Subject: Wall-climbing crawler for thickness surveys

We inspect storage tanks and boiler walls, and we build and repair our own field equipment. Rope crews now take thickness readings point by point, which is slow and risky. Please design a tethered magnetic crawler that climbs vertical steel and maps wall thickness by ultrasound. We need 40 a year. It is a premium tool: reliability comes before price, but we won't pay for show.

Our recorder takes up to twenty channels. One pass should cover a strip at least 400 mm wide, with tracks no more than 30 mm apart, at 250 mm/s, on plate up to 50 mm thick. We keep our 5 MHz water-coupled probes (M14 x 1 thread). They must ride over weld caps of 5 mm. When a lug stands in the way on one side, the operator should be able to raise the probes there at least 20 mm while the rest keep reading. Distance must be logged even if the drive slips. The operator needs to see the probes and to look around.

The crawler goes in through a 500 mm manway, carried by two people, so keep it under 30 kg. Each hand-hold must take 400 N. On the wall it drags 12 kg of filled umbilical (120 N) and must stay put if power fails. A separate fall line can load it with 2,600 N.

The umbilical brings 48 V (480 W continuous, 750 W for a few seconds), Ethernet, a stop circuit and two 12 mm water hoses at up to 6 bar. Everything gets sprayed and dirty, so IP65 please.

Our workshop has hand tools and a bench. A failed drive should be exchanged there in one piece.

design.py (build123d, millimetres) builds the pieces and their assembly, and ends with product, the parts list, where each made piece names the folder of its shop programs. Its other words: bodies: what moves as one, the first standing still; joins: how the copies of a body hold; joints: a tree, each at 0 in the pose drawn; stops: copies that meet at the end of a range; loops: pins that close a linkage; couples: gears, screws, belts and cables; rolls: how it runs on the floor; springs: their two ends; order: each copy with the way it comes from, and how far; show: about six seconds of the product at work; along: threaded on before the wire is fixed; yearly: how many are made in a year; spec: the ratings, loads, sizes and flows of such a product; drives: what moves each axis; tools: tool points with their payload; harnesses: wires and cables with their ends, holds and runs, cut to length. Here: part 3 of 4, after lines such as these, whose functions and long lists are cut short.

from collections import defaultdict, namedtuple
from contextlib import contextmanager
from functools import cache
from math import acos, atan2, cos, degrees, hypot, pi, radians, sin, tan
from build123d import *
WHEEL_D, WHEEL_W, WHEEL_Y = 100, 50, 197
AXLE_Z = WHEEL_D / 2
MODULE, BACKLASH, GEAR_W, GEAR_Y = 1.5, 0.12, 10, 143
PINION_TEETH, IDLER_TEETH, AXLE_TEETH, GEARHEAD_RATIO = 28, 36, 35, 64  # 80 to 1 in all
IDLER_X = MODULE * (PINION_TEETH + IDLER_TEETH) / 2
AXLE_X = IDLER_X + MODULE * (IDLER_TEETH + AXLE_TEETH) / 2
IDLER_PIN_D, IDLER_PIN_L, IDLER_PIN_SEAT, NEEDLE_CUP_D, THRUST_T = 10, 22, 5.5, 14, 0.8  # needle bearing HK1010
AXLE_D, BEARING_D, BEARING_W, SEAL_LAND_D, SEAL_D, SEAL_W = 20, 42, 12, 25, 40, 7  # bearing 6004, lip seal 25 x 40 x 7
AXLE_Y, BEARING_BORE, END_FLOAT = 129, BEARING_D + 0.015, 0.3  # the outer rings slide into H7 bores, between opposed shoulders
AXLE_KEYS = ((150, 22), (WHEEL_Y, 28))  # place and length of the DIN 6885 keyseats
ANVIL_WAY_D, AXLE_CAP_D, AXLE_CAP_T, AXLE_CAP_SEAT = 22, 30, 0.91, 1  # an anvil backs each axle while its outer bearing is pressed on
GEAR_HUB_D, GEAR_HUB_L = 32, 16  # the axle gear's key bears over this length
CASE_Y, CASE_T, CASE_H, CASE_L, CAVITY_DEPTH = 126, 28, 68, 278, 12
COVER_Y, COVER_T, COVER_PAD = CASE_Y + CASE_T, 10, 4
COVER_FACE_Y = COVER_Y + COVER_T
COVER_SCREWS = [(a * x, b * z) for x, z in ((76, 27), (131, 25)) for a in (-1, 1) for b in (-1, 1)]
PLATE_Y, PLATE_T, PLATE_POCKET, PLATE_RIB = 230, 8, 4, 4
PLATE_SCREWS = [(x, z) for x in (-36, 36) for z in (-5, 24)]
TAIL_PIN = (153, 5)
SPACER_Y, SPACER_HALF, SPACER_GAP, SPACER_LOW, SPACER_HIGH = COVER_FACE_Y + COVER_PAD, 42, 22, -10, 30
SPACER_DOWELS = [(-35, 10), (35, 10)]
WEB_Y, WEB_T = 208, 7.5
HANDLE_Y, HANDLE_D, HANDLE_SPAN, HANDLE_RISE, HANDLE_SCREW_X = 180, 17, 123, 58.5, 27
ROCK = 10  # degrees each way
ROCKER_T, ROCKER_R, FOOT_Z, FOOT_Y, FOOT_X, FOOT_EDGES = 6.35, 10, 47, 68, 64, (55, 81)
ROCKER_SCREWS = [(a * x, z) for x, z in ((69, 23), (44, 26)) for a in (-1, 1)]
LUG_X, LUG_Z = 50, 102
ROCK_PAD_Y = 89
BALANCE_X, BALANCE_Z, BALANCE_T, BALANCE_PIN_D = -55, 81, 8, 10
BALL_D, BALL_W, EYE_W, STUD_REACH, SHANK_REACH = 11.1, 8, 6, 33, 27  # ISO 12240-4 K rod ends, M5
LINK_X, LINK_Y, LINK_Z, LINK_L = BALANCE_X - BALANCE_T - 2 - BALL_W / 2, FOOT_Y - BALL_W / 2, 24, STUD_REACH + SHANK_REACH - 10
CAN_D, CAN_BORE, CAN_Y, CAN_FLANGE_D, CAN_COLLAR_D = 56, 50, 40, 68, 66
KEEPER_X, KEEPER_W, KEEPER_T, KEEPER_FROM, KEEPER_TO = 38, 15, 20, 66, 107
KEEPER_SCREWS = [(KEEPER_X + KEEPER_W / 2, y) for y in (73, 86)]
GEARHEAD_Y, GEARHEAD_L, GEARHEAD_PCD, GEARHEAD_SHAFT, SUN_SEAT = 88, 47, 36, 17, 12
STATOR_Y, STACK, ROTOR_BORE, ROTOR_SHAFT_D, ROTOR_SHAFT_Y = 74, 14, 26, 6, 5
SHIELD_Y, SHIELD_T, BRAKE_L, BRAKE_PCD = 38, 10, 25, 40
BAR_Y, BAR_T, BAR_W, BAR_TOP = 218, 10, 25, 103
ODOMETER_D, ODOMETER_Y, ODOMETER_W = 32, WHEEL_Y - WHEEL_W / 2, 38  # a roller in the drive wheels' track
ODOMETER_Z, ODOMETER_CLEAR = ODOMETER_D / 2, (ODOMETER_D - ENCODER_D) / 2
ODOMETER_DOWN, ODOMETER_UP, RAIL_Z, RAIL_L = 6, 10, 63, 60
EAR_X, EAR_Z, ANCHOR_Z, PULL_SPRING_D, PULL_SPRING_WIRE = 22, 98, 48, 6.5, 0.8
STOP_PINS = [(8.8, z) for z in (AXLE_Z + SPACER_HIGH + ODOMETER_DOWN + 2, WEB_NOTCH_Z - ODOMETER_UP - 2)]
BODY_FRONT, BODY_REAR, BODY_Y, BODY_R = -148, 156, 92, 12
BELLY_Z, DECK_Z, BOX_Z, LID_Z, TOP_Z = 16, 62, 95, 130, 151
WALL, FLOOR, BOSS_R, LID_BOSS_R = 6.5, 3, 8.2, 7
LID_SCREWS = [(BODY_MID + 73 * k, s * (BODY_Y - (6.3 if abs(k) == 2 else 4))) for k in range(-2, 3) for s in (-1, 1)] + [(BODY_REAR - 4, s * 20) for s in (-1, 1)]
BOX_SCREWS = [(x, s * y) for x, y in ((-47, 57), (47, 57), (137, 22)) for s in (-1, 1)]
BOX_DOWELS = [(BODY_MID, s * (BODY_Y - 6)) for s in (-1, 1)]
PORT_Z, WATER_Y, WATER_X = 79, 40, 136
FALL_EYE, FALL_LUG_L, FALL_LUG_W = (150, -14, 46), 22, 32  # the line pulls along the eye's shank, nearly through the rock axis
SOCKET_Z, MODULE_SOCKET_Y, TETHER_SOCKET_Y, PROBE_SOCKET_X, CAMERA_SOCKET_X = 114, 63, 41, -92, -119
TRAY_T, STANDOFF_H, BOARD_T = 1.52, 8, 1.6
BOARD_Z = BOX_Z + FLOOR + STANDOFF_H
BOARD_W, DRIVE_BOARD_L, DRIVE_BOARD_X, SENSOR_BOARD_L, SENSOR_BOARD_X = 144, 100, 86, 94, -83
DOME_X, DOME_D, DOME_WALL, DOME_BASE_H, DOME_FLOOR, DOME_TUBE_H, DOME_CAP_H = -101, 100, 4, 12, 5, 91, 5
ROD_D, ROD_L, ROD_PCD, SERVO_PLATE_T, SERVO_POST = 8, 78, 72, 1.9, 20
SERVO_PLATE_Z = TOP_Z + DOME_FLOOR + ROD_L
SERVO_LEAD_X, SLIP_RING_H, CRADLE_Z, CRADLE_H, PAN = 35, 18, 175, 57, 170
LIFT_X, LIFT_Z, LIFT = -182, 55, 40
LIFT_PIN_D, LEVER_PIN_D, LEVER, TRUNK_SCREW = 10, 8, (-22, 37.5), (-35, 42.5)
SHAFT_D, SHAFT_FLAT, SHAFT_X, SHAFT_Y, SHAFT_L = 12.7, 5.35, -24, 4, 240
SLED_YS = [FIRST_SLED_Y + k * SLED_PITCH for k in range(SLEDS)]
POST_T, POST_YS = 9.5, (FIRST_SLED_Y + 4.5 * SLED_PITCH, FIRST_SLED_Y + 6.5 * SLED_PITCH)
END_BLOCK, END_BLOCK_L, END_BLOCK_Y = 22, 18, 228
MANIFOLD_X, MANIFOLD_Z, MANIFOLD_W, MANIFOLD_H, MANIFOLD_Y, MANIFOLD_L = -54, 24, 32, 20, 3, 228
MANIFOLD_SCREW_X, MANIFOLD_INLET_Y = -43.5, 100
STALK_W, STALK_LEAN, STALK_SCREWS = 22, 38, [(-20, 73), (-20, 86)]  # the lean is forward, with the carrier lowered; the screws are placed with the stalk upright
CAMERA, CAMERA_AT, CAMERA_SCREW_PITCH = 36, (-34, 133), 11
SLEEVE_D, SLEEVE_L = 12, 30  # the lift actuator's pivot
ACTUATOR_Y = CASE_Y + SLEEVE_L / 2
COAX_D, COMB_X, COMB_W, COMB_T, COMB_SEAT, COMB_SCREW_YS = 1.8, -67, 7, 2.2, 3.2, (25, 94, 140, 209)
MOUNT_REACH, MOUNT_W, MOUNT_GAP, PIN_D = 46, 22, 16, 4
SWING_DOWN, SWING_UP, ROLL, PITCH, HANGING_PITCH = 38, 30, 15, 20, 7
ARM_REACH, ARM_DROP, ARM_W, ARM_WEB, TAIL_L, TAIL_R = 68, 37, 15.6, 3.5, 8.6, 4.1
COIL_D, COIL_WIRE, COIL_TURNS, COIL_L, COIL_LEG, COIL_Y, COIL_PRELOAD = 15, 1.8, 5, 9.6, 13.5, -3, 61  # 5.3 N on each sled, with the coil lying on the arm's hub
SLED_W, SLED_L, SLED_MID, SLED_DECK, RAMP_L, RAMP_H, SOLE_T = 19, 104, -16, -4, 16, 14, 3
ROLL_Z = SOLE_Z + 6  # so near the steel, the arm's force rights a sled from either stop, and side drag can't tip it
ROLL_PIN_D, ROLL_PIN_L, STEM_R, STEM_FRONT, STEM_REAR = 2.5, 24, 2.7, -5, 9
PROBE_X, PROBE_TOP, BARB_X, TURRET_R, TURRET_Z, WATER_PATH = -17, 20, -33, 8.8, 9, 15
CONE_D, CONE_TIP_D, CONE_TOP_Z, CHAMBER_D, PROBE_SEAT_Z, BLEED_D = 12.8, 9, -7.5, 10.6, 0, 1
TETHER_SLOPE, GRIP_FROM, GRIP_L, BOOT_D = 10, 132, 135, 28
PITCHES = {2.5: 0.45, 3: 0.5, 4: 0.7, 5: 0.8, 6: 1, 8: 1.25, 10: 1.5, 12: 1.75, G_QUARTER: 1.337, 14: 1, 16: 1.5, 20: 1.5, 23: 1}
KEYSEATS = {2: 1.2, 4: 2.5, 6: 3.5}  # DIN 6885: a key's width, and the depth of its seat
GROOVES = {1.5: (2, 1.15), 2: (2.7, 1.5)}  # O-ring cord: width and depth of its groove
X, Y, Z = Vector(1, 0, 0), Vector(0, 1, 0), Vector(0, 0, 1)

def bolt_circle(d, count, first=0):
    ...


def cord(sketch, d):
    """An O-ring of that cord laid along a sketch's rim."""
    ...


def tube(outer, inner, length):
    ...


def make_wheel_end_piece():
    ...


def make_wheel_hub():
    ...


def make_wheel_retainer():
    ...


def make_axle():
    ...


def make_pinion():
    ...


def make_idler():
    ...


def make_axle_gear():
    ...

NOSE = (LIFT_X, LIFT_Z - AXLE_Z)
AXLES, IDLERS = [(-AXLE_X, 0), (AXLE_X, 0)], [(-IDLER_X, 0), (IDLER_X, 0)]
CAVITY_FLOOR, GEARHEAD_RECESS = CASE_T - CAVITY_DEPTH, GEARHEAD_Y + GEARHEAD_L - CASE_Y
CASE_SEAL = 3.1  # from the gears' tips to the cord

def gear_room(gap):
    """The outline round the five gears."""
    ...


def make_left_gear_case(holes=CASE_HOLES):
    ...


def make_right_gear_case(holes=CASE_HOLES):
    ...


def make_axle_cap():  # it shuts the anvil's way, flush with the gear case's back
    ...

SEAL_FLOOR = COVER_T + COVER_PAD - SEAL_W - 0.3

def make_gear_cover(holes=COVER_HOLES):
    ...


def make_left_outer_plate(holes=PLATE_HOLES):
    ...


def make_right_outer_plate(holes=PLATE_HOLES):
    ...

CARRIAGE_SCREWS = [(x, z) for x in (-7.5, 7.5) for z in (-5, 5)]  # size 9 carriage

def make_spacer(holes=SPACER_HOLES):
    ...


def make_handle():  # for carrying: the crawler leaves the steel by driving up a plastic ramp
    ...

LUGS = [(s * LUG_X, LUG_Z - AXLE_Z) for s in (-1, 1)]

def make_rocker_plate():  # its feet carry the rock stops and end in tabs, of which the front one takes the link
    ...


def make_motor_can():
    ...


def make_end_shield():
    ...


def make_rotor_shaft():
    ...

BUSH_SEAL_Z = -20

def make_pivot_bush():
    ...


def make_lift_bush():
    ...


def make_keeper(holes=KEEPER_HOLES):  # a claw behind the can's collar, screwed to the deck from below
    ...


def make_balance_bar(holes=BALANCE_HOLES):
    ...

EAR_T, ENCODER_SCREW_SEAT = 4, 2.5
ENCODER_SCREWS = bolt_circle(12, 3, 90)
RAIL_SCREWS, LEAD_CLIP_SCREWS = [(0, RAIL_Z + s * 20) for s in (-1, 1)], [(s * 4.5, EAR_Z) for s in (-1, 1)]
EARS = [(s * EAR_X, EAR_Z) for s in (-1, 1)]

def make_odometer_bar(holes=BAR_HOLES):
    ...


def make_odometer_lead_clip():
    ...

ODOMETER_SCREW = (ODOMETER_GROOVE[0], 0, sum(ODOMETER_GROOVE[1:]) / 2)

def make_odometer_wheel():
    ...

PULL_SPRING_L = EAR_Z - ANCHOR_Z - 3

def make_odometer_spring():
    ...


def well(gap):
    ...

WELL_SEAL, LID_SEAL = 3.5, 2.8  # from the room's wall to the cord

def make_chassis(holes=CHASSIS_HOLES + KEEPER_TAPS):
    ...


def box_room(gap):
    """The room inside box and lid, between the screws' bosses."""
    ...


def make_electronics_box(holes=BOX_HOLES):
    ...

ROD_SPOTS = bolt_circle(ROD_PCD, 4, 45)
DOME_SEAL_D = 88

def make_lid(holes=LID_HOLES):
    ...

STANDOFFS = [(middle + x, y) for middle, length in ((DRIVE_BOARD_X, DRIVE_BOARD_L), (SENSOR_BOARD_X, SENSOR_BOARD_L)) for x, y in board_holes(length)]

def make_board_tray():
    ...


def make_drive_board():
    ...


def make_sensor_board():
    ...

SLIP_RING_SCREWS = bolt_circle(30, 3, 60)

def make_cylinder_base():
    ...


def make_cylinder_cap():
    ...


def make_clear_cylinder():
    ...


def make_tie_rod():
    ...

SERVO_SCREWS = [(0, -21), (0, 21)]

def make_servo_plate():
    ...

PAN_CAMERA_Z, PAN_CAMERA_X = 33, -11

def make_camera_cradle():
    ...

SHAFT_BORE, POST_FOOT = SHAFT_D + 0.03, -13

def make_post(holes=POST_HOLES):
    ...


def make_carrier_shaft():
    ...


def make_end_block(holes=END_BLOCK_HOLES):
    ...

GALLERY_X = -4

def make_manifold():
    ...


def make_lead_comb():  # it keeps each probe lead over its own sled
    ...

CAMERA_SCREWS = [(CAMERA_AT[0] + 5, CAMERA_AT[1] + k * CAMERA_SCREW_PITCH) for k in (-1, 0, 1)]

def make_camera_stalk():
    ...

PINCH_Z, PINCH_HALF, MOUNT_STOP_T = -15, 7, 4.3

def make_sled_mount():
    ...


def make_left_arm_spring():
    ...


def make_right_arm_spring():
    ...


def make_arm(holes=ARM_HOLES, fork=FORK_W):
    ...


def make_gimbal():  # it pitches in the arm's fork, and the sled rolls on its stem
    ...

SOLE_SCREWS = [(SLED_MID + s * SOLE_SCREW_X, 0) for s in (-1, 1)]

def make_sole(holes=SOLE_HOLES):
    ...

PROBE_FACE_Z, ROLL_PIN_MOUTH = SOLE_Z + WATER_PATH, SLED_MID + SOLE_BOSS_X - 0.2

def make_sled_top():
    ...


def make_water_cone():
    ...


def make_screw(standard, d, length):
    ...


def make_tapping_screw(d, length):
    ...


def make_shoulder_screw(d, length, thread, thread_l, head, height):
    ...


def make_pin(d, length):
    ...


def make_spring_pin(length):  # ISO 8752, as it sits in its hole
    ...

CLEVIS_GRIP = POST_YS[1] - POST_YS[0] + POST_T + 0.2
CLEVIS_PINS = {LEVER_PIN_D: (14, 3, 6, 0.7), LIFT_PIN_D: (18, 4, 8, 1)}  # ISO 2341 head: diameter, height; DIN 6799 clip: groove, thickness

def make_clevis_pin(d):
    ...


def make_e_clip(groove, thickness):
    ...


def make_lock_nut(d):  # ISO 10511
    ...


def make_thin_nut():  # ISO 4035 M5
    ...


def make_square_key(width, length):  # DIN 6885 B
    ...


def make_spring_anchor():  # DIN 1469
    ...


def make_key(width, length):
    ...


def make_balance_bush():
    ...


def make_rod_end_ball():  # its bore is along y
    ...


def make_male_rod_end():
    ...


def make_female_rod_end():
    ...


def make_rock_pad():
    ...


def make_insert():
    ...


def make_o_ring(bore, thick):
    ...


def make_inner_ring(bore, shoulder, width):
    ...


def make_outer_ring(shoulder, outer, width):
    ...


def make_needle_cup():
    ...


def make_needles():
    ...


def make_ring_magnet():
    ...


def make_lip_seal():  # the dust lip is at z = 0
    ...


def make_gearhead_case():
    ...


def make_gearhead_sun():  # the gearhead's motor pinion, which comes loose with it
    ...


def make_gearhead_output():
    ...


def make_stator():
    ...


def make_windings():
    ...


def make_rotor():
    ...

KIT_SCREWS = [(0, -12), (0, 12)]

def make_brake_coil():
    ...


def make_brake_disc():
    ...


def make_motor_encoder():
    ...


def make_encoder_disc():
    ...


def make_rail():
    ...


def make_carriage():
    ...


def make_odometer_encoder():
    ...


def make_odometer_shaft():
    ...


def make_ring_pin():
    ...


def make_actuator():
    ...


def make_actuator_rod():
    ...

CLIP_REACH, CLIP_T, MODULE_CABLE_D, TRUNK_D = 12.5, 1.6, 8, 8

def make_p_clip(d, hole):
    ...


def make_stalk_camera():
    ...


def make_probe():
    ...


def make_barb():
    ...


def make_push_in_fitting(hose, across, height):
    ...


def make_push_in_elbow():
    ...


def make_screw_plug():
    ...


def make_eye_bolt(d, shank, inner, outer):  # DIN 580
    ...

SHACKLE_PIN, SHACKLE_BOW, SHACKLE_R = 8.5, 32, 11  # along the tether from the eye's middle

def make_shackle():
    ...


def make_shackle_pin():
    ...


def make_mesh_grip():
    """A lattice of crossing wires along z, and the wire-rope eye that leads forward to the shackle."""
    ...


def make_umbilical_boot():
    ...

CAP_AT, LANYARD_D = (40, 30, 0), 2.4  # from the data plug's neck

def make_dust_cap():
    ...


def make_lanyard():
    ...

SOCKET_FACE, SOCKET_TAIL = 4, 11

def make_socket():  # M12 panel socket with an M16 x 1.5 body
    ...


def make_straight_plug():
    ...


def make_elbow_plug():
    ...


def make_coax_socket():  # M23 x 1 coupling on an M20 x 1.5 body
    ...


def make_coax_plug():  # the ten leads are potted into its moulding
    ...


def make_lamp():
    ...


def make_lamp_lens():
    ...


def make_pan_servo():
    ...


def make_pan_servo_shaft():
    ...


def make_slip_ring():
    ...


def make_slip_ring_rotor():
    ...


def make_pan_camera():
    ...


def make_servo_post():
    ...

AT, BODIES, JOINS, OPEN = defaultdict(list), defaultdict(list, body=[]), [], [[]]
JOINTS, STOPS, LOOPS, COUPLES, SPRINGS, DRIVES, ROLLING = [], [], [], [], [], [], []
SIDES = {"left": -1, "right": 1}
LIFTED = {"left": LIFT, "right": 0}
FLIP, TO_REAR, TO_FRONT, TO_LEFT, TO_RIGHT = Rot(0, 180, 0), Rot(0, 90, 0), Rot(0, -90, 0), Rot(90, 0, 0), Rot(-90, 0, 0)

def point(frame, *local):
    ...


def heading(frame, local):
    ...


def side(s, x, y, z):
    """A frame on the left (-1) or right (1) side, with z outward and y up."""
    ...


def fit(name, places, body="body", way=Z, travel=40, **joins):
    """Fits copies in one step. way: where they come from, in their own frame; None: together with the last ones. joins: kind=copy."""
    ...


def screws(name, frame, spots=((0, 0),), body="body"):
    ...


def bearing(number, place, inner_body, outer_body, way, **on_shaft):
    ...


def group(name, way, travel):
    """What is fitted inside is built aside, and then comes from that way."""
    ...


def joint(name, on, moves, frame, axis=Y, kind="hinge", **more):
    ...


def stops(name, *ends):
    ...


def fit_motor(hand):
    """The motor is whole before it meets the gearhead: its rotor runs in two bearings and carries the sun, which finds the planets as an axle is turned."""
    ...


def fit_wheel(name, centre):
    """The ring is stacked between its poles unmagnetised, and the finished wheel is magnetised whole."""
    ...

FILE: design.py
def fit_odometer(hand, spacer):
    s, module, slide, wheel = SIDES[hand], f"{hand} module", f"{hand} odometer", f"{hand} odometer wheel"
    back, guide, axis = side(s, 0, BAR_Y, 0), side(s, 0, BAR_Y, RAIL_Z) * FLIP, side(s, 0, BAR_Y, ODOMETER_Z)
    with group(f"{hand} odometer set", Y * s, 80):
        bar = fit("Odometer bar", back, slide)
        fit("Odometer rail", guide, slide)
        fit("Odometer carriage", guide, module, None)
        screws("Cap screw M3x8", back * Pos(0, 0, -3) * FLIP, RAIL_SCREWS, slide)
        pins = fit("Spring pin 4x24", [back * Pos(*spot, BAR_T - 24) for spot in STOP_PINS], slide, press=bar)
        fit("Odometer encoder", axis * FLIP, slide)
        fit("Odometer shaft", axis * FLIP, wheel, None)
        screws("Cap screw M2.5x12", axis * Pos(0, 0, BAR_T - ENCODER_SCREW_SEAT), ENCODER_SCREWS, slide)
        hub = side(s, 0, ODOMETER_Y, ODOMETER_Z)
        ROLLING.append([wheel, fit("Odometer wheel", hub, wheel, -Z)])
        screws("Set screw M3x10", hub * Pos(ODOMETER_SCREW) * Pos(-1.5, 0) * TO_REAR, body=wheel)
        screws("Button screw M3x20", back * Pos(0, 0, EAR_T), EARS, slide)
        fit("Locknut M3", [back * Pos(*ear, -8.5) * FLIP for ear in EARS], slide, travel=12)  # they keep the springs' hooks on
        fit("Odometer lead clip", back, slide, -Z)
        screws("Tapping screw 2.9x16", back * Pos(0, 0, BAR_T), LEAD_CLIP_SCREWS, slide)
    screws("Cap screw M3x10", side(s, 0, WEB_Y - WEB_T, RAIL_Z) * FLIP, CARRIAGE_SCREWS, module)
    fit("Spring anchor", [side(s, x, WEB_Y - 4, ANCHOR_Z) for x in (-EAR_X, EAR_X)], module, press=spacer)
    for x in (-EAR_X, EAR_X):
        hook = Pos(x, s * (WEB_Y + 5), ANCHOR_Z + 1.5)
        SPRINGS.append({"copy": fit("Odometer spring", hook, module, Y * s), "from": [module, point(hook)], "to": [slide, point(hook, 0, 0, PULL_SPRING_L)]})
    joint(slide, module, slide, guide, Z, "slide", range=[-ODOMETER_DOWN, ODOMETER_UP])
    stops(slide, (-ODOMETER_DOWN, pins[0], spacer), (ODOMETER_UP, pins[1], spacer))
    joint(wheel, slide, wheel, hub)


def fit_module(hand):
    s, module, pinion = SIDES[hand], f"{hand} module", f"{hand} pinion"
    at = lambda y, x=0, z=0: side(s, x, y, AXLE_Z + z)
    ends = {"front": -1, "rear": 1}
    axle_at = lambda y, e: at(y, e * AXLE_X) * Rot(0, 0, 90 - 90 * s * e)  # a tooth points at the idler
    keyseats = lambda e: [axle_at(y, e) * Pos(AXLE_D / 2 - KEYSEATS[6], 0) for y, _ in AXLE_KEYS]
    case = fit(f"{hand.title()} gear case", at(CASE_Y), module)
    for face in (at(COVER_Y, *NOSE), at(CASE_Y, *NOSE) * FLIP):
        fit("Lift bush", face, module, press=case)
    idlers_at = lambda y: [at(y, e * IDLER_X) for e in ends.values()]
    fit("Idler pin", idlers_at(CASE_Y + CAVITY_FLOOR - IDLER_PIN_SEAT), module, press=case)
    fit("Gearhead case", at(GEARHEAD_Y), module, -Z)
    output = fit("Gearhead output", at(GEARHEAD_Y), pinion, None)
    screws("Button screw M4x10", at(CASE_Y + CAVITY_FLOOR - 3), bolt_circle(GEARHEAD_PCD, 4), module)
    driver = fit("Pinion", at(GEAR_Y), pinion, glue=output)
    fit("Thrust washer", idlers_at(CASE_Y + CAVITY_FLOOR), module)
    train = []
    for end, e in ends.items():
        idler, wheel, centre = f"{hand} {end} idler", f"{hand} {end} wheel", at(GEAR_Y, e * IDLER_X)
        with group(f"{idler} set", Y * s, 40):
            between = fit("Idler", centre * Rot(0, 0, 180 / IDLER_TEETH), idler)
            fit("Needle bearing cup", centre, idler, press=between)
            fit("Needle bearing needles", centre, module, None)
        with group(f"{hand} {end} axle set", Y * s, 40):
            axle = fit("Axle", axle_at(AXLE_Y, e), wheel)
            fit("Key B 6x6x16", keyseats(e)[0], wheel, X, 10)
            driven = fit("Axle gear", axle_at(GEAR_Y, e), wheel, -Z)
            bearing(6004, axle_at(AXLE_Y, e), wheel, module, -Z, press=axle)
        joint(idler, module, idler, centre)
        joint(wheel, module, wheel, axle_at(WHEEL_Y, e))
        train.append([(wheel, driven, AXLE_TEETH), (idler, between, IDLER_TEETH)])
    fit("Thrust washer", idlers_at(COVER_Y - THRUST_T), module)
    fit("Gear case seal", at(COVER_Y - GROOVES[1.5][1] / 2), module, travel=90)
    with group(f"{hand} cover set", Y * s, 90):
        cover = fit("Gear cover", at(COVER_Y), module)
        fit("Lip seal", [at(COVER_Y + SEAL_FLOOR + SEAL_W, x) * FLIP for x, _ in AXLES], module, -Z, press=cover)
        fit("Pin 5x16", [at(SPACER_Y - 6, *spot) for spot in SPACER_DOWELS], module, press=cover)
    screws("Cap screw M4x20", at(COVER_FACE_Y), COVER_SCREWS, module)
    sun = fit_motor(hand)
    train = [*train[0], (pinion, driver, PINION_TEETH), *train[1][::-1]]
    COUPLES.extend({"follows": b[0], "drive": a[0], "ratio": -a[2] / b[2], "between": [b[1], a[1]]} for a, b in zip(train, train[1:]))
    COUPLES.append({"follows": f"{hand} rotor", "drive": pinion, "ratio": GEARHEAD_RATIO, "between": [sun, output], "unit": True})
    with group(f"{hand} rocker set", Z, 80):
        rocker = fit("Rocker plate", at(CASE_Y - ROCKER_T), module)
        pads = fit("Rock pad", [Pos(e * FOOT_X, s * ROCK_PAD_Y, FOOT_Z) * FLIP for e in ends.values()], module, -Z, glue=rocker)
    screws("Cap screw M5x14", at(CASE_Y - ROCKER_T) * FLIP, ROCKER_SCREWS, module)
    fit("Ring pin", at(COVER_Y, *TAIL_PIN), module, travel=15, snap=case)  # the two ring pins are for a rear payload, which is not fitted
    for end, e in ends.items():
        wheel = f"{hand} {end} wheel"
        fit("Key 6x6x28", keyseats(e)[1], wheel, X, 10, press=BODIES[wheel][0])  # after the cover, as it would cut the seal's lip
        fit_wheel(wheel, axle_at(WHEEL_Y, e))
        bearing(6004, axle_at(PLATE_Y - BEARING_W, e), wheel, module, Z, press=BODIES[wheel][0])
        fit("Axle washer", axle_at(PLATE_Y, e), wheel)
        screws("Cap screw M6x12", axle_at(PLATE_Y + 1.5, e), body=wheel)
    fit("Axle cap", [at(CASE_Y + AXLE_CAP_SEAT, x) * FLIP for x, _ in AXLES], module, travel=10, glue=case)  # bedded all round in epoxy, which seals the gear room
    fit_actuator(hand)
    fit("Module cable clip", module_clip(s), module)
    screws("Button screw M6x16", module_clip(s) * Pos(0, 0, CLIP_T), body=module)
    fit("Locknut M6", [at(CASE_Y - ROCKER_T, *lug) * FLIP for lug in LUGS], module, travel=12)
    with group(f"{hand} spacer set", Y * s, 90):
        spacer = fit("Spacer", at(SPACER_Y), module)
        fit("Pin 4x10", [at(PLATE_Y - 6, *spot) for spot in SPACER_DOWELS], module, press=spacer)
        fit_odometer(hand, spacer)
        feet = [(-HANDLE_SCREW_X, 0), (HANDLE_SCREW_X, 0)]
        with group(f"{hand} handle set", Z, 30):
            handle = fit("Handle", at(HANDLE_Y, 0, SPACER_HIGH), module)
            fit("Insert M5", [at(HANDLE_Y, x, SPACER_HIGH) * TO_LEFT for x, _ in feet], module, press=handle)  # melted in
        screws("Cap screw M5x50", at(HANDLE_Y, 0, SPACER_LOW) * TO_LEFT, feet, module)
    plate = fit(f"{hand.title()} outer plate", at(PLATE_Y), module)
    screws("Cap screw M5x75", at(PLATE_Y + PLATE_T - 3), PLATE_SCREWS, module)
    fit("Ring pin", at(PLATE_Y + PLATE_T, *TAIL_PIN), module, travel=15, snap=plate)
    joint(f"{hand} rock", "body", module, at(BODY_Y), range=[-ROCK, ROCK])
    stops(f"{hand} rock", (ROCK, pads[0], "Chassis-1"), (-ROCK, pads[1], "Chassis-1"))
    joint(pinion, module, pinion, at(GEAR_Y))


def fit_keepers(s):
    """With these two claws and its link's bolt out, a module comes off whole."""
    for e in (-1, 1):
        over = Pos() if e == s else Pos(0, 0, KEEPER_T) * FLIP
        fit("Keeper", Pos(0, 0, DECK_Z - KEEPER_T) * Rot(0, 0, 90 - 90 * s) * over, way=Z * -e * s, travel=50)
    seats = [Pos(e * x, s * y, DECK_Z - KEEPER_T) for x, y in KEEPER_SCREWS for e in (-1, 1)]
    fit("Keeper sleeve", seats, way=-Z, travel=50)  # they take the screws' preload off the acetal
    fit("Cap screw M6x30", [seat * FLIP for seat in seats], travel=60)


def fit_differential():
    pivot, bar = Pos(BALANCE_X, 0, BALANCE_Z) * Rot(0, 0, -90) * TO_LEFT, "balance bar"
    joint(bar, "body", bar, pivot, X)
    with group("differential", -X, 40):
        beam = fit("Balance bar", pivot * Pos(0, 0, 1), bar)
        fit("Balance bush", pivot, bar, -Z, press=beam)
        for hand, s in SIDES.items():
            link, low = f"{hand} link", Pos(LINK_X, s * LINK_Y, LINK_Z)
            high = low * Pos(0, 0, LINK_L) * Rot(0, 0, 90)
            fit("Washer M5", high * Pos(0, -BALL_W / 2) * TO_LEFT, bar, -Z)
            with group(f"{link} set", -X, 20):
                fit("Lower rod end", low * FLIP, link)
                fit("Lower rod end ball", low, f"{hand} module", None)
                fit("Thin nut M5", high * Pos(0, 0, -SHANK_REACH) * FLIP, link, -Z, 15)
                fit("Upper rod end", high, link, travel=15)
                fit("Upper rod end ball", high, bar, None)
            screws("Cap screw M5x16", high * Pos(0, BALL_W / 2) * TO_RIGHT, body=bar)
            joint(link, bar, link, high, Z, "ball")
            LOOPS.append({"between": [link, f"{hand} module"], "at": point(low), "type": "ball"})
    fit("Thrust washer", pivot * Pos(0, 0, 10 - THRUST_T))
    fit("Shoulder screw 10x10", pivot)
    for hand, s in SIDES.items():
        screws("Cap screw M5x25", side(s, LINK_X, FOOT_Y - BALL_W, LINK_Z) * FLIP, body=f"{hand} module")
        fit("Locknut M5", side(s, LINK_X, FOOT_Y + ROCKER_T, LINK_Z), f"{hand} module", travel=12)


def module_clip(s):
    return side(s, LUG_X, CASE_Y, LUG_Z)


def carrier_frame(lift):
    return Pos(LIFT_X, 0, LIFT_Z) * Rot(0, lift, 0)


def actuator_line(lift):
    """Length and slope of a lift actuator from its pivot to the lever pin."""
    x, _, z = (carrier_frame(lift) * Pos(LEVER[0], 0, LEVER[1])).position
    return hypot(x + LUG_X, z - LUG_Z), degrees(atan2(z - LUG_Z, -LUG_X - x))


def fit_actuator(hand):
    s, module, case, rod = SIDES[hand], f"{hand} module", f"{hand} actuator", f"{hand} actuator rod"
    length, slope = actuator_line(LIFTED[hand])
    pivot = Pos(-LUG_X, s * ACTUATOR_Y, LUG_Z) * Rot(0, slope, 0)
    eye = pivot * Pos(-length, 0)
    pair = [fit("Lift actuator", pivot, case), fit("Lift actuator rod", eye, rod, None)]
    lug = side(s, -LUG_X, CASE_Y, LUG_Z)
    fit("Pivot sleeve", lug, module)
    fit("Pivot washer", lug * Pos(0, 0, SLEEVE_L), module)
    screws("Button screw M6x50", lug * Pos(0, 0, SLEEVE_L + 1.6), body=module)
    joint(case, module, case, pivot, range=[-5, 5])
    joint(rod, case, rod, eye, heading(pivot, -X), "slide", range=[round(actuator_line(a)[0] - length, 2) for a in (LIFT, 0)])
    LOOPS.append({"between": [rod, f"{hand} carrier"], "at": point(eye), "axis": list(Y)})
    DRIVES.append({"joint": f"{hand} lift", "by": pair, "rated": 15.5, "peak": 15.5, "speed": 10, "brake": True})  # its screw locks itself, with no brake


def fit_probe_arm(hand, k, clamp):
    carrier, raised = f"{hand} carrier", LIFTED[hand] > 0
    swing, pitch = (-SWING_DOWN, -HANGING_PITCH) if raised else (0, 0)
    gimbal, arm, sled = (f"{hand} {word} {k}" for word in ("gimbal", "arm", "sled"))
    pivot = clamp * Pos(-MOUNT_REACH, 0)
    swung_to = pivot * Rot(0, swing, 0)
    shoe = swung_to * Pos(-ARM_REACH, 0, -ARM_DROP) * Rot(0, pitch, 0)
    with group(f"{hand} probe arm {k}", Y * -SIDES[hand], SLED_YS[k - 1] + 10):
        fork = fit("Arm", swung_to, arm)
        with group(f"{hand} sled set {k}", heading(swung_to, (-X - Z).normalized()), 40):
            top = fit("Sled top", shoe, sled)
            knuckle = fit("Gimbal", shoe, gimbal, travel=25)
            fit("Pin 2.5x24", shoe * Pos(ROLL_PIN_MOUTH, 0, ROLL_Z) * TO_FRONT, sled, -Z, 45)
            fit("Water cone", shoe * Pos(PROBE_X, 0), sled, -Z, 15)
            fit("Sole", shoe, sled, -Z, 20)
            screws("Tapping screw 2.2x6.5", shoe * Pos(0, 0, SLED_DECK), SOLE_SCREWS, sled)
            fit("Probe O-ring", shoe * Pos(PROBE_X, 0, PROBE_SEAT_Z + 0.6), sled, travel=15)
            fit("Probe", shoe * Pos(PROBE_X, 0), sled, travel=20)
            fit("Sled barb", shoe * Pos(BARB_X, 0), sled, travel=20)
        fit("Spring pin 4x16", shoe * Pos(0, 8) * TO_LEFT, arm, travel=20, press=fork)
        spring = fit(f"{hand.title()} arm spring", pivot, carrier, Y, 15)
        mount = fit("Sled mount", clamp, carrier, X, 30, clamp=BODIES[carrier][0])  # slackened, it slides to set the spacing
        fit("Grooved pin", pivot * Pos(0, MOUNT_W / 2) * TO_LEFT, arm, travel=25, press=fork)
    ranges = {"swing": [-SWING_DOWN - swing, SWING_UP - swing], "pitch": [-PITCH - pitch, PITCH - pitch], "roll": [-ROLL, ROLL]}
    off_the_steel = {} if raised else {f"{hand} lift": LIFT}
    for word, on, moves, frame, axis, pair in (("swing", carrier, arm, pivot, Y, (fork, mount)), ("pitch", arm, gimbal, shoe, Y, (knuckle, fork)),
                                               ("roll", gimbal, sled, shoe * Pos(0, 0, ROLL_Z), heading(shoe, X), (top, knuckle))):
        joint(f"{hand} {word} {k}", on, moves, frame, axis, range=ranges[word], after=off_the_steel, **({} if word == "swing" else {"holds_by": "load"}))
        stops(f"{hand} {word} {k}", *[(end, *pair) for end in ranges[word]])
    SPRINGS.append({"copy": spring, "from": [carrier, point(pivot, COIL_LEG, COIL_Y + COIL_L, -COIL_D / 2)], "to": [arm, point(swung_to, -COIL_LEG, COIL_Y, -COIL_D / 2)]})


def trunk_clip(hand):
    """The clip for a payload's probe leads, on the inner post."""
    s = SIDES[hand]
    return carrier_frame(LIFTED[hand]) * side(s, TRUNK_SCREW[0], POST_YS[0] - POST_T / 2, TRUNK_SCREW[1]) * FLIP

def fit_payload(hand):
    s, lift, carrier = SIDES[hand], LIFTED[hand], f"{hand} carrier"
    frame = carrier_frame(lift)
    flat = lambda middle, width=0: frame * Pos(0, s * middle + width / 2) * TO_LEFT  # for pieces that are drawn in side view
    outward, flat_down = Rot(90 + 90 * s, 0, 0), Pos(SHAFT_X, 0) * Rot(0, 0, 90)
    with group(f"{hand} payload", -X, 60):
        fit("Carrier shaft", flat(SHAFT_Y) * flat_down * outward, carrier)
        block_y = END_BLOCK_Y + END_BLOCK_L / 2
        fit("End block", flat(block_y, END_BLOCK_L) * flat_down, carrier, Z * -s)
        for y in sorted([*SLED_YS, *POST_YS], reverse=True):
            if y in POST_YS:
                fit("Post", flat(y, POST_T), carrier, Z * s, y + 10)
            else:
                fit_probe_arm(hand, SLED_YS.index(y) + 1, frame * Pos(SHAFT_X, s * y))
        screws("Tapping screw 2.9x16", frame * Pos(SHAFT_X + PINCH_HALF, 0, PINCH_Z) * TO_REAR, [(0, s * y) for y in SLED_YS], carrier)
        screws("Set screw M5x6", frame * Pos(SHAFT_X, 0, -SHAFT_FLAT - 6) * FLIP, [(0, s * block_y)], carrier)
        screws("Cap screw M4x16", frame * Pos(SHAFT_X, 0, POST_FOOT) * FLIP, [(0, s * y) for y in POST_YS], carrier)
        bar = flat(MANIFOLD_Y) * Pos(MANIFOLD_X, MANIFOLD_Z) * outward
        with group(f"{hand} manifold set", heading(frame, -X), 40):
            fit("Manifold", bar, carrier)
            for end in (Pos(GALLERY_X, 0) * FLIP, Pos(GALLERY_X, 0, MANIFOLD_L)):
                fit("Screw plug", bar * end, carrier)
            fit("Manifold barb", [bar * Pos(-MANIFOLD_W / 2, 0, y - MANIFOLD_Y) * TO_FRONT for y in SLED_YS], carrier)
            fit("Manifold inlet", bar * Pos(MANIFOLD_W / 2, 0, MANIFOLD_INLET_Y - MANIFOLD_Y) * TO_REAR, carrier)
            comb = frame * Pos(COMB_X, 0, MANIFOLD_Z + MANIFOLD_H / 2) * Rot(0, 0, 90 - 90 * s)
            fit("Lead comb", comb, carrier)
            screws("Tapping screw 2.9x16", comb * Pos(0, 0, COMB_T), [(0, y) for y in COMB_SCREW_YS], carrier)
        screws("Cap screw M4x16", frame * Pos(MANIFOLD_SCREW_X, 0, MANIFOLD_Z - MANIFOLD_H / 2 - 8) * FLIP, [(0, s * y) for y in POST_YS], carrier)
        upright = flat(POST_YS[1]) * Rot(0, 0, STALK_LEAN)
        cheek = lambda spots, turn=Pos(): [upright * Pos(*spot) * outward * turn * Pos(0, 0, STALK_W / 2) for spot in spots]
        fit("Camera stalk", upright, carrier, Y)
        fit("Button screw M5x16", cheek(STALK_SCREWS), carrier)
        fit("Stalk camera", upright * Pos(*CAMERA_AT) * outward, carrier, -X, 15)
        for turn in (Pos(), FLIP):
            fit("Button screw M3x10", cheek(CAMERA_SCREWS, turn), carrier)
        fit("Probe lead clip", trunk_clip(hand), carrier)
        screws("Button screw M5x12", trunk_clip(hand) * Pos(0, 0, CLIP_T), body=carrier)
    for d, spot in ((LIFT_PIN_D, (0, 0)), (LEVER_PIN_D, LEVER)):
        head = flat(POST_YS[1] + POST_T / 2) * Pos(*spot) * outward
        pin = fit(f"Clevis pin {d}", head, carrier, travel=CLEVIS_GRIP + 5)
        fit(f"E-clip {CLEVIS_PINS[d][2]}", head * Pos(0, 0, -CLEVIS_GRIP) * FLIP, carrier, -X, 12, snap=pin)
    joint(f"{hand} lift", f"{hand} module", carrier, flat(ACTUATOR_Y), range=[-lift, LIFT - lift])


def fit_cylinder():
    at = lambda z: Pos(DOME_X, 0, z)
    top, floor, shelf = TOP_Z + DOME_BASE_H + DOME_TUBE_H + DOME_CAP_H, TOP_Z + DOME_FLOOR, SERVO_PLATE_Z + SERVO_PLATE_T
    fit("Cylinder foot O-ring", at(TOP_Z - GROOVES[1.5][1] / 2))
    fit("Cylinder base", at(TOP_Z))
    fit("Tie rod", [at(floor) * Pos(*spot) for spot in ROD_SPOTS])
    screws("Cap screw M4x16", at(TOP_Z - FLOOR) * FLIP, ROD_SPOTS)
    fit("Slip ring", at(floor))
    fit("Slip ring rotor", at(floor), "pan head", None)
    screws("Button screw M3x6", at(floor + 2.5), SLIP_RING_SCREWS)
    with group("pan head set", Z, 90):
        fit("Camera cradle", at(CRADLE_Z), "pan head")
        eye = at(CRADLE_Z + PAN_CAMERA_Z) * Pos(PAN_CAMERA_X, 0)
        fit("Pan camera", eye * TO_FRONT, "pan head")
        screws("Cap screw M3x8", eye * Pos(4, 0) * TO_REAR, [(-10, 0), (10, 0)], "pan head")
    with group("servo set", Z, 30):
        fit("Servo plate", at(SERVO_PLATE_Z))
        pair = [fit("Pan servo", at(shelf)), fit("Pan servo shaft", at(shelf), "pan head", None)]
        screws("Button screw M3x6", at(SERVO_PLATE_Z) * FLIP, SERVO_SCREWS)
    fit("Servo post", [at(shelf) * Pos(*spot) for spot in ROD_SPOTS])
    screws("Set screw M3x5", at(CRADLE_Z + CRADLE_H - 4) * Pos(7, 0) * TO_REAR, body="pan head")
    fit("Cylinder O-ring", at(TOP_Z + DOME_BASE_H + 3.3), travel=100)
    fit("Clear cylinder", at(TOP_Z + DOME_BASE_H), travel=100)
    with group("cap set", Z, 30):
        fit("Cylinder cap", at(top) * FLIP)
        fit("Cylinder O-ring", at(top - DOME_CAP_H - 3.3), way=-Z)
    screws("Sealing screw M4x10", at(top - 0.02), ROD_SPOTS)
    joint("pan", "body", "pan head", at(CRADLE_Z), Z, range=[-PAN, PAN])
    DRIVES.append({"joint": "pan", "by": pair, "rated": 0.2, "peak": 0.4, "speed": 60})


PORTS = {"power": Pos(BODY_REAR, -TETHER_SOCKET_Y, SOCKET_Z) * TO_REAR, "data": Pos(BODY_REAR, TETHER_SOCKET_Y, SOCKET_Z) * TO_REAR}
for hand, s in SIDES.items():  # an elbow plug's cable leaves along its x
    PORTS[f"{hand} module"] = Pos(BODY_REAR, s * MODULE_SOCKET_Y, SOCKET_Z) * TO_REAR * Rot(0, 0, 180 - 30 * s)
    PORTS[f"{hand} probes"] = side(s, PROBE_SOCKET_X, BODY_Y, SOCKET_Z) * Rot(0, 0, 90 - 45 * s)
    PORTS[f"{hand} camera"] = side(s, CAMERA_SOCKET_X, BODY_Y, SOCKET_Z) * Rot(0, 0, 90 - 60 * s)
SOCKETS, PLUGS = {}, {}
TETHER = Pos(BODY_REAR + 22.6, 0, PORT_Z) * Rot(0, TETHER_SLOPE, 0)


def fit_body():
    fit("Pin 4x10", [Pos(x, y, BOX_Z - 6) for x, y in BOX_DOWELS], press="Chassis-1")
    fit("Well seal", Pos(0, 0, BOX_Z - GROOVES[2][1] / 2))
    fit("Screw O-ring", [Pos(x, y, BOX_Z - GROOVES[1.5][1] / 2) for x, y in BOX_SCREWS])
    fit("Electronics box", Pos(0, 0, BOX_Z))
    with group("tray set", Z, 50):
        tray = fit("Board tray", Pos(0, 0, BOX_Z + FLOOR))
        fit("Standoff", [Pos(x, y, BOX_Z + FLOOR) for x, y in STANDOFFS], way=-Z, press=tray)  # clinched
    screws("Button screw M5x12", Pos(0, 0, BOX_Z + FLOOR + TRAY_T), BOX_SCREWS)
    fit("Drive board", Pos(DRIVE_BOARD_X, 0, BOARD_Z))
    fit("Sensor board", Pos(SENSOR_BOARD_X, 0, BOARD_Z))
    screws("Button screw M3x6", Pos(0, 0, BOARD_Z + BOARD_T), STANDOFFS)
    for name, port in PORTS.items():
        SOCKETS[name] = fit("Coax socket" if "probes" in name else "Panel socket", port, travel=15)
    for wall in (Pos(BODY_FRONT, 0, SOCKET_Z) * TO_FRONT, Pos(BODY_REAR, 0, SOCKET_Z) * TO_REAR):
        fit("Lamp", wall, travel=15)
        fit("Lamp lens", wall, way=None)
    fit("Lid seal", Pos(0, 0, LID_Z - GROOVES[2][1] / 2))
    with group("lid set", Z, 60):
        fit("Lid", Pos(0, 0, LID_Z))
        fit_cylinder()
    screws("Cap screw M4x25", Pos(0, 0, TOP_Z - 4.2), LID_SCREWS)


def fit_tether():
    for name, port in PORTS.items():
        PLUGS[name] = fit("Coax plug" if "probes" in name else "Elbow plug" if " " in name else "Straight plug", port * Pos(0, 0, SOCKET_FACE), travel=10)
    fit("Tether eye", Pos(BODY_REAR, 0, PORT_Z) * TO_REAR)
    with group("umbilical end", heading(TETHER, X), 60):
        sleeve = TETHER * Pos(GRIP_FROM, 0) * TO_REAR
        boot = fit("Umbilical boot", sleeve, "tether")
        grip = fit("Mesh grip", sleeve, "tether", -Z, GRIP_L, clamp=boot)
        OPEN[-1][-1] = {"put": [fit("Shackle", TETHER, "tether", linked=grip)], "path": [heading(TETHER, X * 80), list(Y * 40)]}
    fit("Shackle pin", TETHER * Pos(SHACKLE_PIN, -SHACKLE_R - 4) * TO_LEFT, "tether", travel=31)
    neck = Pos(BODY_REAR + SOCKET_FACE + 20, TETHER_SOCKET_Y, SOCKET_Z)
    OPEN[-1][-1] = {"put": [fit("Lanyard", neck, tie="Straight plug-2")], "in_place": "tied"}
    fit("Dust cap", neck * Pos(CAP_AT) * TO_REAR, way=-Z, travel=8, crimp="Lanyard-1")
    joint("tether swing", "body", "tether", TETHER * Pos(SHACKLE_PIN, 0), slack=True)  # the shackle swings sideways too


chassis = fit("Chassis", Pos())
fit("Fall-line eye", Pos(FALL_EYE) * TO_REAR * Rot(0, 0, 90), travel=30)
for hand, s in SIDES.items():
    with group(f"{hand} bush set", Y * s, 40):
        fit("Pivot bush", side(s, 0, BODY_Y, AXLE_Z), press=chassis)
        fit("Bush O-ring", side(s, 0, BODY_Y + BUSH_SEAL_Z, AXLE_Z), way=-Z)
    fit("Water elbow", side(s, WATER_X, BODY_Y, PORT_Z) * Rot(0, 0, 90 - 75 * s))
for hand, s in SIDES.items():
    with group(f"{hand} drive module", Y * s, 100):
        fit_module(hand)
    fit_keepers(s)
fit_differential()
fit_body()
for hand in SIDES:
    fit_payload(hand)
fit_tether()
fit("Water inlet", [Pos(BODY_REAR, s * WATER_Y, PORT_Z) * TO_REAR for s in SIDES.values()])


def placed(name, piece):
    return [place * piece for place in AT[name]]


if __name__ == "__main__":
    assembly = Compound(children=[
        *placed("Chassis", make_chassis()),  # Chassis
        *placed("Pivot bush", make_pivot_bush()),  # Pivot bush
        *placed("Keeper", make_keeper()),  # Keeper
        *placed("Motor can", make_motor_can()),  # Motor can
        *placed("End shield", make_end_shield()),  # End shield
        *placed("Rotor shaft", make_rotor_shaft()),  # Rotor shaft
        *placed("Left gear case", make_left_gear_case()),  # Left gear case
        *placed("Right gear case", make_right_gear_case()),  # Right gear case
        *placed("Axle cap", make_axle_cap()),  # Axle cap
        *placed("Gear cover", make_gear_cover()),  # Gear cover
        *placed("Rocker plate", make_rocker_plate()),  # Rocker plate
        *placed("Lift bush", make_lift_bush()),  # Lift bush
        *placed("Pinion", make_pinion()),  # Pinion
        *placed("Idler", make_idler()),  # Idler
        *placed("Axle gear", make_axle_gear()),  # Axle gear
        *placed("Axle", make_axle()),  # Axle
        *placed("Wheel hub", make_wheel_hub()),  # Wheel hub
        *placed("Wheel end piece", make_wheel_end_piece()),  # Wheel end piece
        *placed("Wheel retainer", make_wheel_retainer()),  # Wheel retainer
        *placed("Spacer", make_spacer()),  # Spacer
        *placed("Handle", make_handle()),  # Handle
        *placed("Left outer plate", make_left_outer_plate()),  # Left outer plate
        *placed("Right outer plate", make_right_outer_plate()),  # Right outer plate
        *placed("Odometer bar", make_odometer_bar()),  # Odometer bar
        *placed("Odometer wheel", make_odometer_wheel()),  # Odometer wheel
        *placed("Odometer spring", make_odometer_spring()),  # Odometer spring
        *placed("Odometer lead clip", make_odometer_lead_clip()),  # Odometer lead clip
        *placed("Balance bar", make_balance_bar()),  # Balance bar
        *placed("Electronics box", make_electronics_box()),  # Electronics box
        *placed("Board tray", make_board_tray()),  # Board tray
        *placed("Drive board", make_drive_board()),  # Drive board
        *placed("Sensor board", make_sensor_board()),  # Sensor board
        *placed("Lid", make_lid()),  # Lid
        *placed("Cylinder base", make_cylinder_base()),  # Cylinder base
        *placed("Clear cylinder", make_clear_cylinder()),  # Clear cylinder
        *placed("Cylinder cap", make_cylinder_cap()),  # Cylinder cap
        *placed("Tie rod", make_tie_rod()),  # Tie rod
        *placed("Servo plate", make_servo_plate()),  # Servo plate
        *placed("Camera cradle", make_camera_cradle()),  # Camera cradle
        *placed("Carrier shaft", make_carrier_shaft()),  # Carrier shaft
        *placed("End block", make_end_block()),  # End block
        *placed("Post", make_post()),  # Post
        *placed("Manifold", make_manifold()),  # Manifold
        *placed("Lead comb", make_lead_comb()),  # Lead comb
        *placed("Camera stalk", make_camera_stalk()),  # Camera stalk
        *placed("Sled mount", make_sled_mount()),  # Sled mount
        *placed("Gimbal", make_gimbal()),  # Gimbal
        *placed("Left arm spring", make_left_arm_spring()),  # Left arm spring
        *placed("Right arm spring", make_right_arm_spring()),  # Right arm spring
        *placed("Arm", make_arm()),  # Arm
        *placed("Sled top", make_sled_top()),  # Sled top
        *placed("Sole", make_sole()),  # Sole
        *placed("Water cone", make_water_cone()),  # Water cone
        *placed("Motor stator", make_stator()),  # Motor stator
        *placed("Motor windings", make_windings()),  # Motor windings
        *placed("Motor rotor", make_rotor()),  # Motor rotor
        *placed("Brake coil", make_brake_coil()),  # Brake coil
        *placed("Brake disc", make_brake_disc()),  # Brake disc
        *placed("Motor encoder", make_motor_encoder()),  # Motor encoder
        *placed("Motor encoder disc", make_encoder_disc()),  # Motor encoder disc
        *placed("Gearhead case", make_gearhead_case()),  # Gearhead case
        *placed("Gearhead sun", make_gearhead_sun()),  # Gearhead sun
        *placed("Gearhead output", make_gearhead_output()),  # Gearhead output
        *placed("Bearing 626 inner ring", make_inner_ring(ROTOR_SHAFT_D, 10.2, 6)),  # Bearing 626 inner ring
        *placed("Bearing 626 outer ring", make_outer_ring(10.2, 19, 6)),  # Bearing 626 outer ring
        *placed("Bearing 6004 inner ring", make_inner_ring(AXLE_D, 27, BEARING_W)),  # Bearing 6004 inner ring
        *placed("Bearing 6004 outer ring", make_outer_ring(27, BEARING_D, BEARING_W)),  # Bearing 6004 outer ring
        *placed("Needle bearing cup", make_needle_cup()),  # Needle bearing cup
        *placed("Needle bearing needles", make_needles()),  # Needle bearing needles
        *placed("Lip seal", make_lip_seal()),  # Lip seal
        *placed("Ring magnet", make_ring_magnet()),  # Ring magnet
        *placed("Thrust washer", tube(18, IDLER_PIN_D + 0.1, THRUST_T)),  # Thrust washer
        *placed("Axle washer", tube(25, 6.4, 1.5)),  # Axle washer
        *placed("Rock pad", make_rock_pad()),  # Rock pad
        *placed("Insert M5", make_insert()),  # Insert M5
        *placed("Standoff", tube(4.2, 3, STANDOFF_H)),  # Standoff
        *placed("Ring pin", make_ring_pin()),  # Ring pin
        *placed("Odometer rail", make_rail()),  # Odometer rail
        *placed("Odometer carriage", make_carriage()),  # Odometer carriage
        *placed("Odometer encoder", make_odometer_encoder()),  # Odometer encoder
        *placed("Odometer shaft", make_odometer_shaft()),  # Odometer shaft
        *placed("Lift actuator", make_actuator()),  # Lift actuator
        *placed("Lift actuator rod", make_actuator_rod()),  # Lift actuator rod
        *placed("Module cable clip", make_p_clip(MODULE_CABLE_D, 6.4)),  # Module cable clip
        *placed("Probe lead clip", make_p_clip(TRUNK_D, 5.3)),  # Probe lead clip
        *placed("Stalk camera", make_stalk_camera()),  # Stalk camera
        *placed("Probe", make_probe()),  # Probe
        *placed("Sled barb", make_barb()),  # Sled barb
        *placed("Manifold barb", make_barb()),  # Manifold barb
        *placed("Screw plug", make_screw_plug()),  # Screw plug
        *placed("Manifold inlet", make_push_in_fitting(8, 16, 21)),  # Manifold inlet
        *placed("Water inlet", make_push_in_fitting(12, 20, 26)),  # Water inlet
        *placed("Water elbow", make_push_in_elbow()),  # Water elbow
        *placed("Tether eye", make_eye_bolt(10, 17, 25, 45)),  # Tether eye
        *placed("Fall-line eye", make_eye_bolt(12, 20.5, 30, 54)),  # Fall-line eye
        *placed("Shackle", make_shackle()),  # Shackle
        *placed("Shackle pin", make_shackle_pin()),  # Shackle pin
        *placed("Mesh grip", make_mesh_grip()),  # Mesh grip
        *placed("Umbilical boot", make_umbilical_boot()),  # Umbilical boot
        *placed("Panel socket", make_socket()),  # Panel socket
        *placed("Straight plug", make_straight_plug()),  # Straight plug
        *placed("Elbow plug", make_elbow_plug()),  # Elbow plug
        *placed("Coax socket", make_coax_socket()),  # Coax socket
        *placed("Coax plug", make_coax_plug()),  # Coax plug
        *placed("Lamp", make_lamp()),  # Lamp
        *placed("Lamp lens", make_lamp_lens()),  # Lamp lens
        *placed("Pan servo", make_pan_servo()),  # Pan servo
        *placed("Pan servo shaft", make_pan_servo_shaft()),  # Pan servo shaft
        *placed("Slip ring", make_slip_ring()),  # Slip ring
        *placed("Slip ring rotor", make_slip_ring_rotor()),  # Slip ring rotor
        *placed("Pan camera", make_pan_camera()),  # Pan camera
        *placed("Servo post", make_servo_post()),  # Servo post
        *placed("Can O-ring", make_o_ring(53.5, 1.5)),  # Can O-ring
        *placed("Gearhead O-ring", make_o_ring(CAN_BORE, 1.5)),  # Gearhead O-ring
        *placed("Probe O-ring", make_o_ring(10, 1.5)),  # Probe O-ring
        *placed("Cylinder foot O-ring", make_o_ring(DOME_SEAL_D, 1.5)),  # Cylinder foot O-ring
        *placed("Cylinder O-ring", make_o_ring(90, 2)),  # Cylinder O-ring
        *placed("Gear case seal", cord(gear_room(CASE_SEAL), 1.5)),  # Gear case seal
        *placed("Well seal", cord(well(WELL_SEAL), 2)),  # Well seal
        *placed("Lid seal", cord(box_room(LID_SEAL), 2)),  # Lid seal
        *placed("Shoulder screw 10x10", make_shoulder_screw(BALANCE_PIN_D, 10, 8, 13, 16, 7)),  # Shoulder screw 10x10
        *placed("Balance bush", make_balance_bush()),  # Balance bush
        *placed("Lower rod end", make_male_rod_end()),  # Lower rod end
        *placed("Upper rod end", make_female_rod_end()),  # Upper rod end
        *placed("Lower rod end ball", make_rod_end_ball()),  # Lower rod end ball
        *placed("Upper rod end ball", make_rod_end_ball()),  # Upper rod end ball
        *placed("Dust cap", make_dust_cap()),  # Dust cap
        *placed("Lanyard", make_lanyard()),  # Lanyard
        *placed("Keeper sleeve", tube(8, 6.3, KEEPER_T)),  # Keeper sleeve
        *placed("Spring anchor", make_spring_anchor()),  # Spring anchor
        *placed("Tapping screw 2.2x6.5", make_tapping_screw(2.2, 6.5)),  # Tapping screw 2.2x6.5
        *placed("Tapping screw 2.9x16", make_tapping_screw(2.9, 16)),  # Tapping screw 2.9x16
        *placed("Sealing screw M4x10", make_screw("ISO10642", 4, 10)),  # Sealing screw M4x10
        *placed("Pivot sleeve", tube(SLEEVE_D, 6.4, SLEEVE_L)),  # Pivot sleeve
        *placed("Pivot washer", tube(18, 6.4, 1.6)),  # Pivot washer
        *placed("Washer M5", tube(10, 5.3, 1)),  # Washer M5
        *placed("Locknut M3", make_lock_nut(3)),  # Locknut M3
        *placed("Locknut M5", make_lock_nut(5)),  # Locknut M5
        *placed("Locknut M6", make_lock_nut(6)),  # Locknut M6
        *placed("Thin nut M5", make_thin_nut()),  # Thin nut M5
        *placed("Grooved pin", make_pin(PIN_D, MOUNT_W)),  # Grooved pin
        *placed("Spring pin 4x16", make_spring_pin(ARM_W)),  # Spring pin 4x16
        *placed("Spring pin 4x24", make_spring_pin(24)),  # Spring pin 4x24
        *placed("Clevis pin 8", make_clevis_pin(LEVER_PIN_D)),  # Clevis pin 8
        *placed("Clevis pin 10", make_clevis_pin(LIFT_PIN_D)),  # Clevis pin 10
        *placed("E-clip 6", make_e_clip(*CLEVIS_PINS[LEVER_PIN_D][2:])),  # E-clip 6
        *placed("E-clip 8", make_e_clip(*CLEVIS_PINS[LIFT_PIN_D][2:])),  # E-clip 8
        *placed("Bush O-ring", make_o_ring(58, 1.5)),  # Bush O-ring
        *placed("Screw O-ring", make_o_ring(6, 1.5)),  # Screw O-ring
        *placed("Button screw M3x6", make_screw("ISO7380", 3, 6)),  # Button screw M3x6
        *placed("Button screw M3x10", make_screw("ISO7380", 3, 10)),  # Button screw M3x10
        *placed("Button screw M3x20", make_screw("ISO7380", 3, 20)),  # Button screw M3x20
        *placed("Button screw M4x8", make_screw("ISO7380", 4, 8)),  # Button screw M4x8
        *placed("Button screw M4x10", make_screw("ISO7380", 4, 10)),  # Button screw M4x10
        *placed("Button screw M5x12", make_screw("ISO7380", 5, 12)),  # Button screw M5x12
        *placed("Button screw M5x16", make_screw("ISO7380", 5, 16)),  # Button screw M5x16
        *placed("Button screw M6x16", make_screw("ISO7380", 6, 16)),  # Button screw M6x16
        *placed("Button screw M6x50", make_screw("ISO7380", 6, 50)),  # Button screw M6x50
        *placed("Cap screw M2.5x12", make_screw("ISO4762", 2.5, 12)),  # Cap screw M2.5x12
        *placed("Cap screw M3x8", make_screw("ISO4762", 3, 8)),  # Cap screw M3x8
        *placed("Cap screw M3x10", make_screw("ISO4762", 3, 10)),  # Cap screw M3x10
        *placed("Cap screw M3x30", make_screw("ISO4762", 3, 30)),  # Cap screw M3x30
        *placed("Cap screw M4x16", make_screw("ISO4762", 4, 16)),  # Cap screw M4x16
        *placed("Cap screw M4x20", make_screw("ISO4762", 4, 20)),  # Cap screw M4x20
        *placed("Cap screw M4x25", make_screw("ISO4762", 4, 25)),  # Cap screw M4x25
        *placed("Cap screw M4x45", make_screw("ISO4762", 4, 45)),  # Cap screw M4x45
        *placed("Cap screw M5x14", make_screw("ISO4762", 5, 14)),  # Cap screw M5x14
        *placed("Cap screw M5x16", make_screw("ISO4762", 5, 16)),  # Cap screw M5x16
        *placed("Cap screw M5x25", make_screw("ISO4762", 5, 25)),  # Cap screw M5x25
        *placed("Cap screw M5x50", make_screw("ISO4762", 5, 50)),  # Cap screw M5x50
        *placed("Cap screw M5x75", make_screw("ISO4762", 5, 75)),  # Cap screw M5x75
        *placed("Cap screw M6x12", make_screw("ISO4762", 6, 12)),  # Cap screw M6x12
        *placed("Cap screw M6x30", make_screw("ISO4762", 6, 30)),  # Cap screw M6x30
        *placed("Countersunk screw M3x8", make_screw("ISO10642", 3, 8)),  # Countersunk screw M3x8
        *placed("Key 2x2x8", make_key(2, 8)),  # Key 2x2x8
        *placed("Key B 6x6x16", make_square_key(6, GEAR_HUB_L)),  # Key B 6x6x16
        *placed("Key 6x6x28", make_key(6, 28)),  # Key 6x6x28
        *placed("Pin 2.5x24", make_pin(ROLL_PIN_D, ROLL_PIN_L)),  # Pin 2.5x24
        *placed("Pin 4x10", make_pin(4, 10)),  # Pin 4x10
        *placed("Pin 5x16", make_pin(5, 16)),  # Pin 5x16
        *placed("Idler pin", make_pin(IDLER_PIN_D, IDLER_PIN_L)),  # Idler pin
        *placed("Set screw M3x5", make_screw("ISO4026", 3, 5)),  # Set screw M3x5
        *placed("Set screw M3x10", make_screw("ISO4026", 3, 10)),  # Set screw M3x10
        *placed("Set screw M5x6", make_screw("ISO4026", 5, 6)),  # Set screw M5x6
    ])

# ======== Pieces
ALUMINIUM, SHEET, STAINLESS, ACETAL, SPRING_WIRE = "aluminium 6061-T6", "aluminium 5052-H32", "stainless steel 303", "acetal (POM)", "stainless spring steel 301"
BLACK, BRIGHT, STEEL = "black anodised", "aluminium", "stainless steel"
MADE = {
    (ALUMINIUM, BLACK): ["Chassis", "Electronics box", "Lid", "Cylinder base", "Motor can", "Left gear case", "Right gear case", "Gear cover", "Spacer", "Left outer plate",
                         "Right outer plate", "Wheel hub", "Carrier shaft", "Post", "Arm", "Balance bar", "Odometer wheel"],
    (ALUMINIUM, BRIGHT): ["Odometer bar", "End block", "Cylinder cap", "Tie rod"],
    (SHEET, BLACK): ["Rocker plate", "Axle cap"],
    (SHEET, BRIGHT): ["Board tray", "Servo plate"],
    (STAINLESS, STEEL): ["Rotor shaft"],
    ("stainless steel 420", STEEL): ["Axle"],
    ("case-hardening steel 16MnCr5", "blackened steel"): ["Pinion", "Idler", "Axle gear"],
    ("steel C45", "blackened steel"): ["End shield"],
    ("mild steel S235", "nickel"): ["Wheel end piece"],
    ("brass C260", "brass"): ["Wheel retainer"],
    (ACETAL, "black plastic"): ["Pivot bush", "Keeper", "Lift bush", "Manifold"],
    (ACETAL, "white plastic"): ["Water cone"],
    (ACETAL, "#7fc41c plastic"): ["Sole"],
    ("PA12", "black plastic"): ["Handle", "Camera stalk", "Sled mount", "Gimbal", "Lead comb", "Odometer lead clip"],
    ("PA12", "white plastic"): ["Camera cradle"],
    ("PA12", "#9a4d12 plastic"): ["Sled top"],
    ("PC", "clear"): ["Clear cylinder"],
    (SPRING_WIRE, STEEL): ["Odometer spring", "Left arm spring", "Right arm spring"],
    ("FR4", "green plastic"): ["Drive board", "Sensor board"],
}
SCREW_STANDARDS = {"Cap": "ISO4762", "Button": "ISO7380", "Countersunk": "ISO10642", "Set": "ISO4026", "Tapping": "TAPPING", "Pin": "ISO2338",
                   "Washer": "ISO7089", "Locknut": "ISO10511", "Thin": "ISO4035", "E-clip": "DIN6799"}


def thread(male, d, start, end, spots=((0, 0),), pitch=None):
    return [{"male": male, "d": d, "pitch": pitch or PITCHES[d], "from": [x, y, start], "to": [x, y, end]} for x, y in spots]


def unit(name, finish, material, grams, *threads):
    return {"bought": name, "finish": finish, "material": material, "grams": grams, **({"threads": sum(threads, [])} if threads else {})}


MOTOR, BRAKE = "frameless torque motor 50 x 14, bore 26, 48 V, 0.42 N m, Hall sensors", "spring-applied brake 46 x 25, 0.5 N m, 12 V 6 W"
GEARHEAD, KIT_ENCODER = "planetary gearbox 50 x 47, 64:1, 30 N m, 45 N m peak, splined output", "incremental kit encoder 30 x 8, bore 6, 1024 lines, 5 V"
GUIDE, ENCODER = "profile rail and carriage miniature 9, 60 long, stainless", "sealed incremental encoder 18 x 30, shaft 4 on two ball bearings, 5 V, IP67"
ACTUATOR, LAMP = "linear actuator 12 V 15 W, 400 N, stroke 30, self-locking, end switches, IP66", "LED lamp 26, M16 x 1.5 with gasket, 12 V 3 W, IP68"
SERVO, SLIP_RING = "flat servo 32 x 17, 12 V 3 W, 0.2 N m", "capsule slip ring 22, 6 ways, 2 A"
ROD_END, FEMALE_ROD_END = "rod end M5, male, right-hand, bore 5, 4.2 kN, stainless", "female rod end M5, right-hand, bore 5, 5.3 kN, stainless"
NEEDLES = "needle roller bearing 10 x 14 x 10, drawn cup, greased"
PIECES = {  # screws, pins and wheel bearings are stainless; threads in metal get medium threadlocker, which no join lists
    **{name: {"folder": name.lower().replace(" ", "_"), "material": material, "finish": finish} for (material, finish), names in MADE.items() for name in names},
    **{name: {"bought": f"{SCREW_STANDARDS[name.split()[0]]} {name.split()[-1]}", "finish": STEEL} for name in AT if name.split()[0] in SCREW_STANDARDS},
    **{name: {"bought": f"parallel key DIN6885 {name[4:]}", "finish": "steel", "material": "steel"} for name in AT if name.startswith("Key ")},
    **{name: {"bought": f"BEARING {name.split()[1]}"} for name in AT if name.startswith("Bearing ")},
    "Motor stator": unit(MOTOR, "steel", "steel", 69), "Motor windings": unit(MOTOR, "copper", "copper", 43), "Motor rotor": unit(MOTOR, "nickel", "steel", 49),
    "Brake coil": unit(BRAKE, "zinc steel", "steel", 190, thread(False, 2.5, BRAKE_L, BRAKE_L - 5, KIT_SCREWS)), "Brake disc": unit(BRAKE, "dark grey paint", "steel", 15),
    "Motor encoder": unit(KIT_ENCODER, "black plastic", "PBT-GF30", 8), "Motor encoder disc": unit(KIT_ENCODER, BRIGHT, "aluminium", 2),
    "Gearhead case": unit(GEARHEAD, "blackened steel", "steel", 330, thread(False, 4, GEARHEAD_L, GEARHEAD_L - 9, bolt_circle(GEARHEAD_PCD, 4))),
    "Gearhead sun": unit(GEARHEAD, "steel", "steel", 20), "Gearhead output": unit(GEARHEAD, "steel", "steel", 150),
    "Lip seal": unit("rotary shaft seal 25 x 40 x 7, type AS, nbr", "black rubber", "rubber NBR", 11.8),
    "Needle bearing cup": unit(NEEDLES, "bright steel", "case-hardened sheet steel", 2.25), "Needle bearing needles": unit(NEEDLES, "bright steel", "bearing steel 100Cr6", 1.84),
    "Ring magnet": unit("ring magnet 94 x 39.4 x 12, neodymium N42, axial", "nickel", "neodymium", 515),  # ground to order
    "Thrust washer": unit("thrust washer 10 x 18 x 0.8, PTFE", "white plastic", "PTFE", 0.3),
    "Axle washer": unit("large washer 6.4 x 25 x 1.5, A2", STEEL, STEEL, 5),
    "Rock pad": {"bought": "FOOT 10x3"}, "Insert M5": {"bought": "INSERT M5x10"}, "Standoff": {"bought": "STANDOFF M3x8"},
    "Keeper sleeve": unit("spacer sleeve 8 x 6.3 x 20, A2", STEEL, STEEL, 3), "Spring anchor": unit("grooved pin with neck DIN 1469 3 x 12, A2", STEEL, STEEL, 0.6),
    "Ring pin": unit("detent pin 6 x 8 with pull ring", STEEL, STEEL, 7),
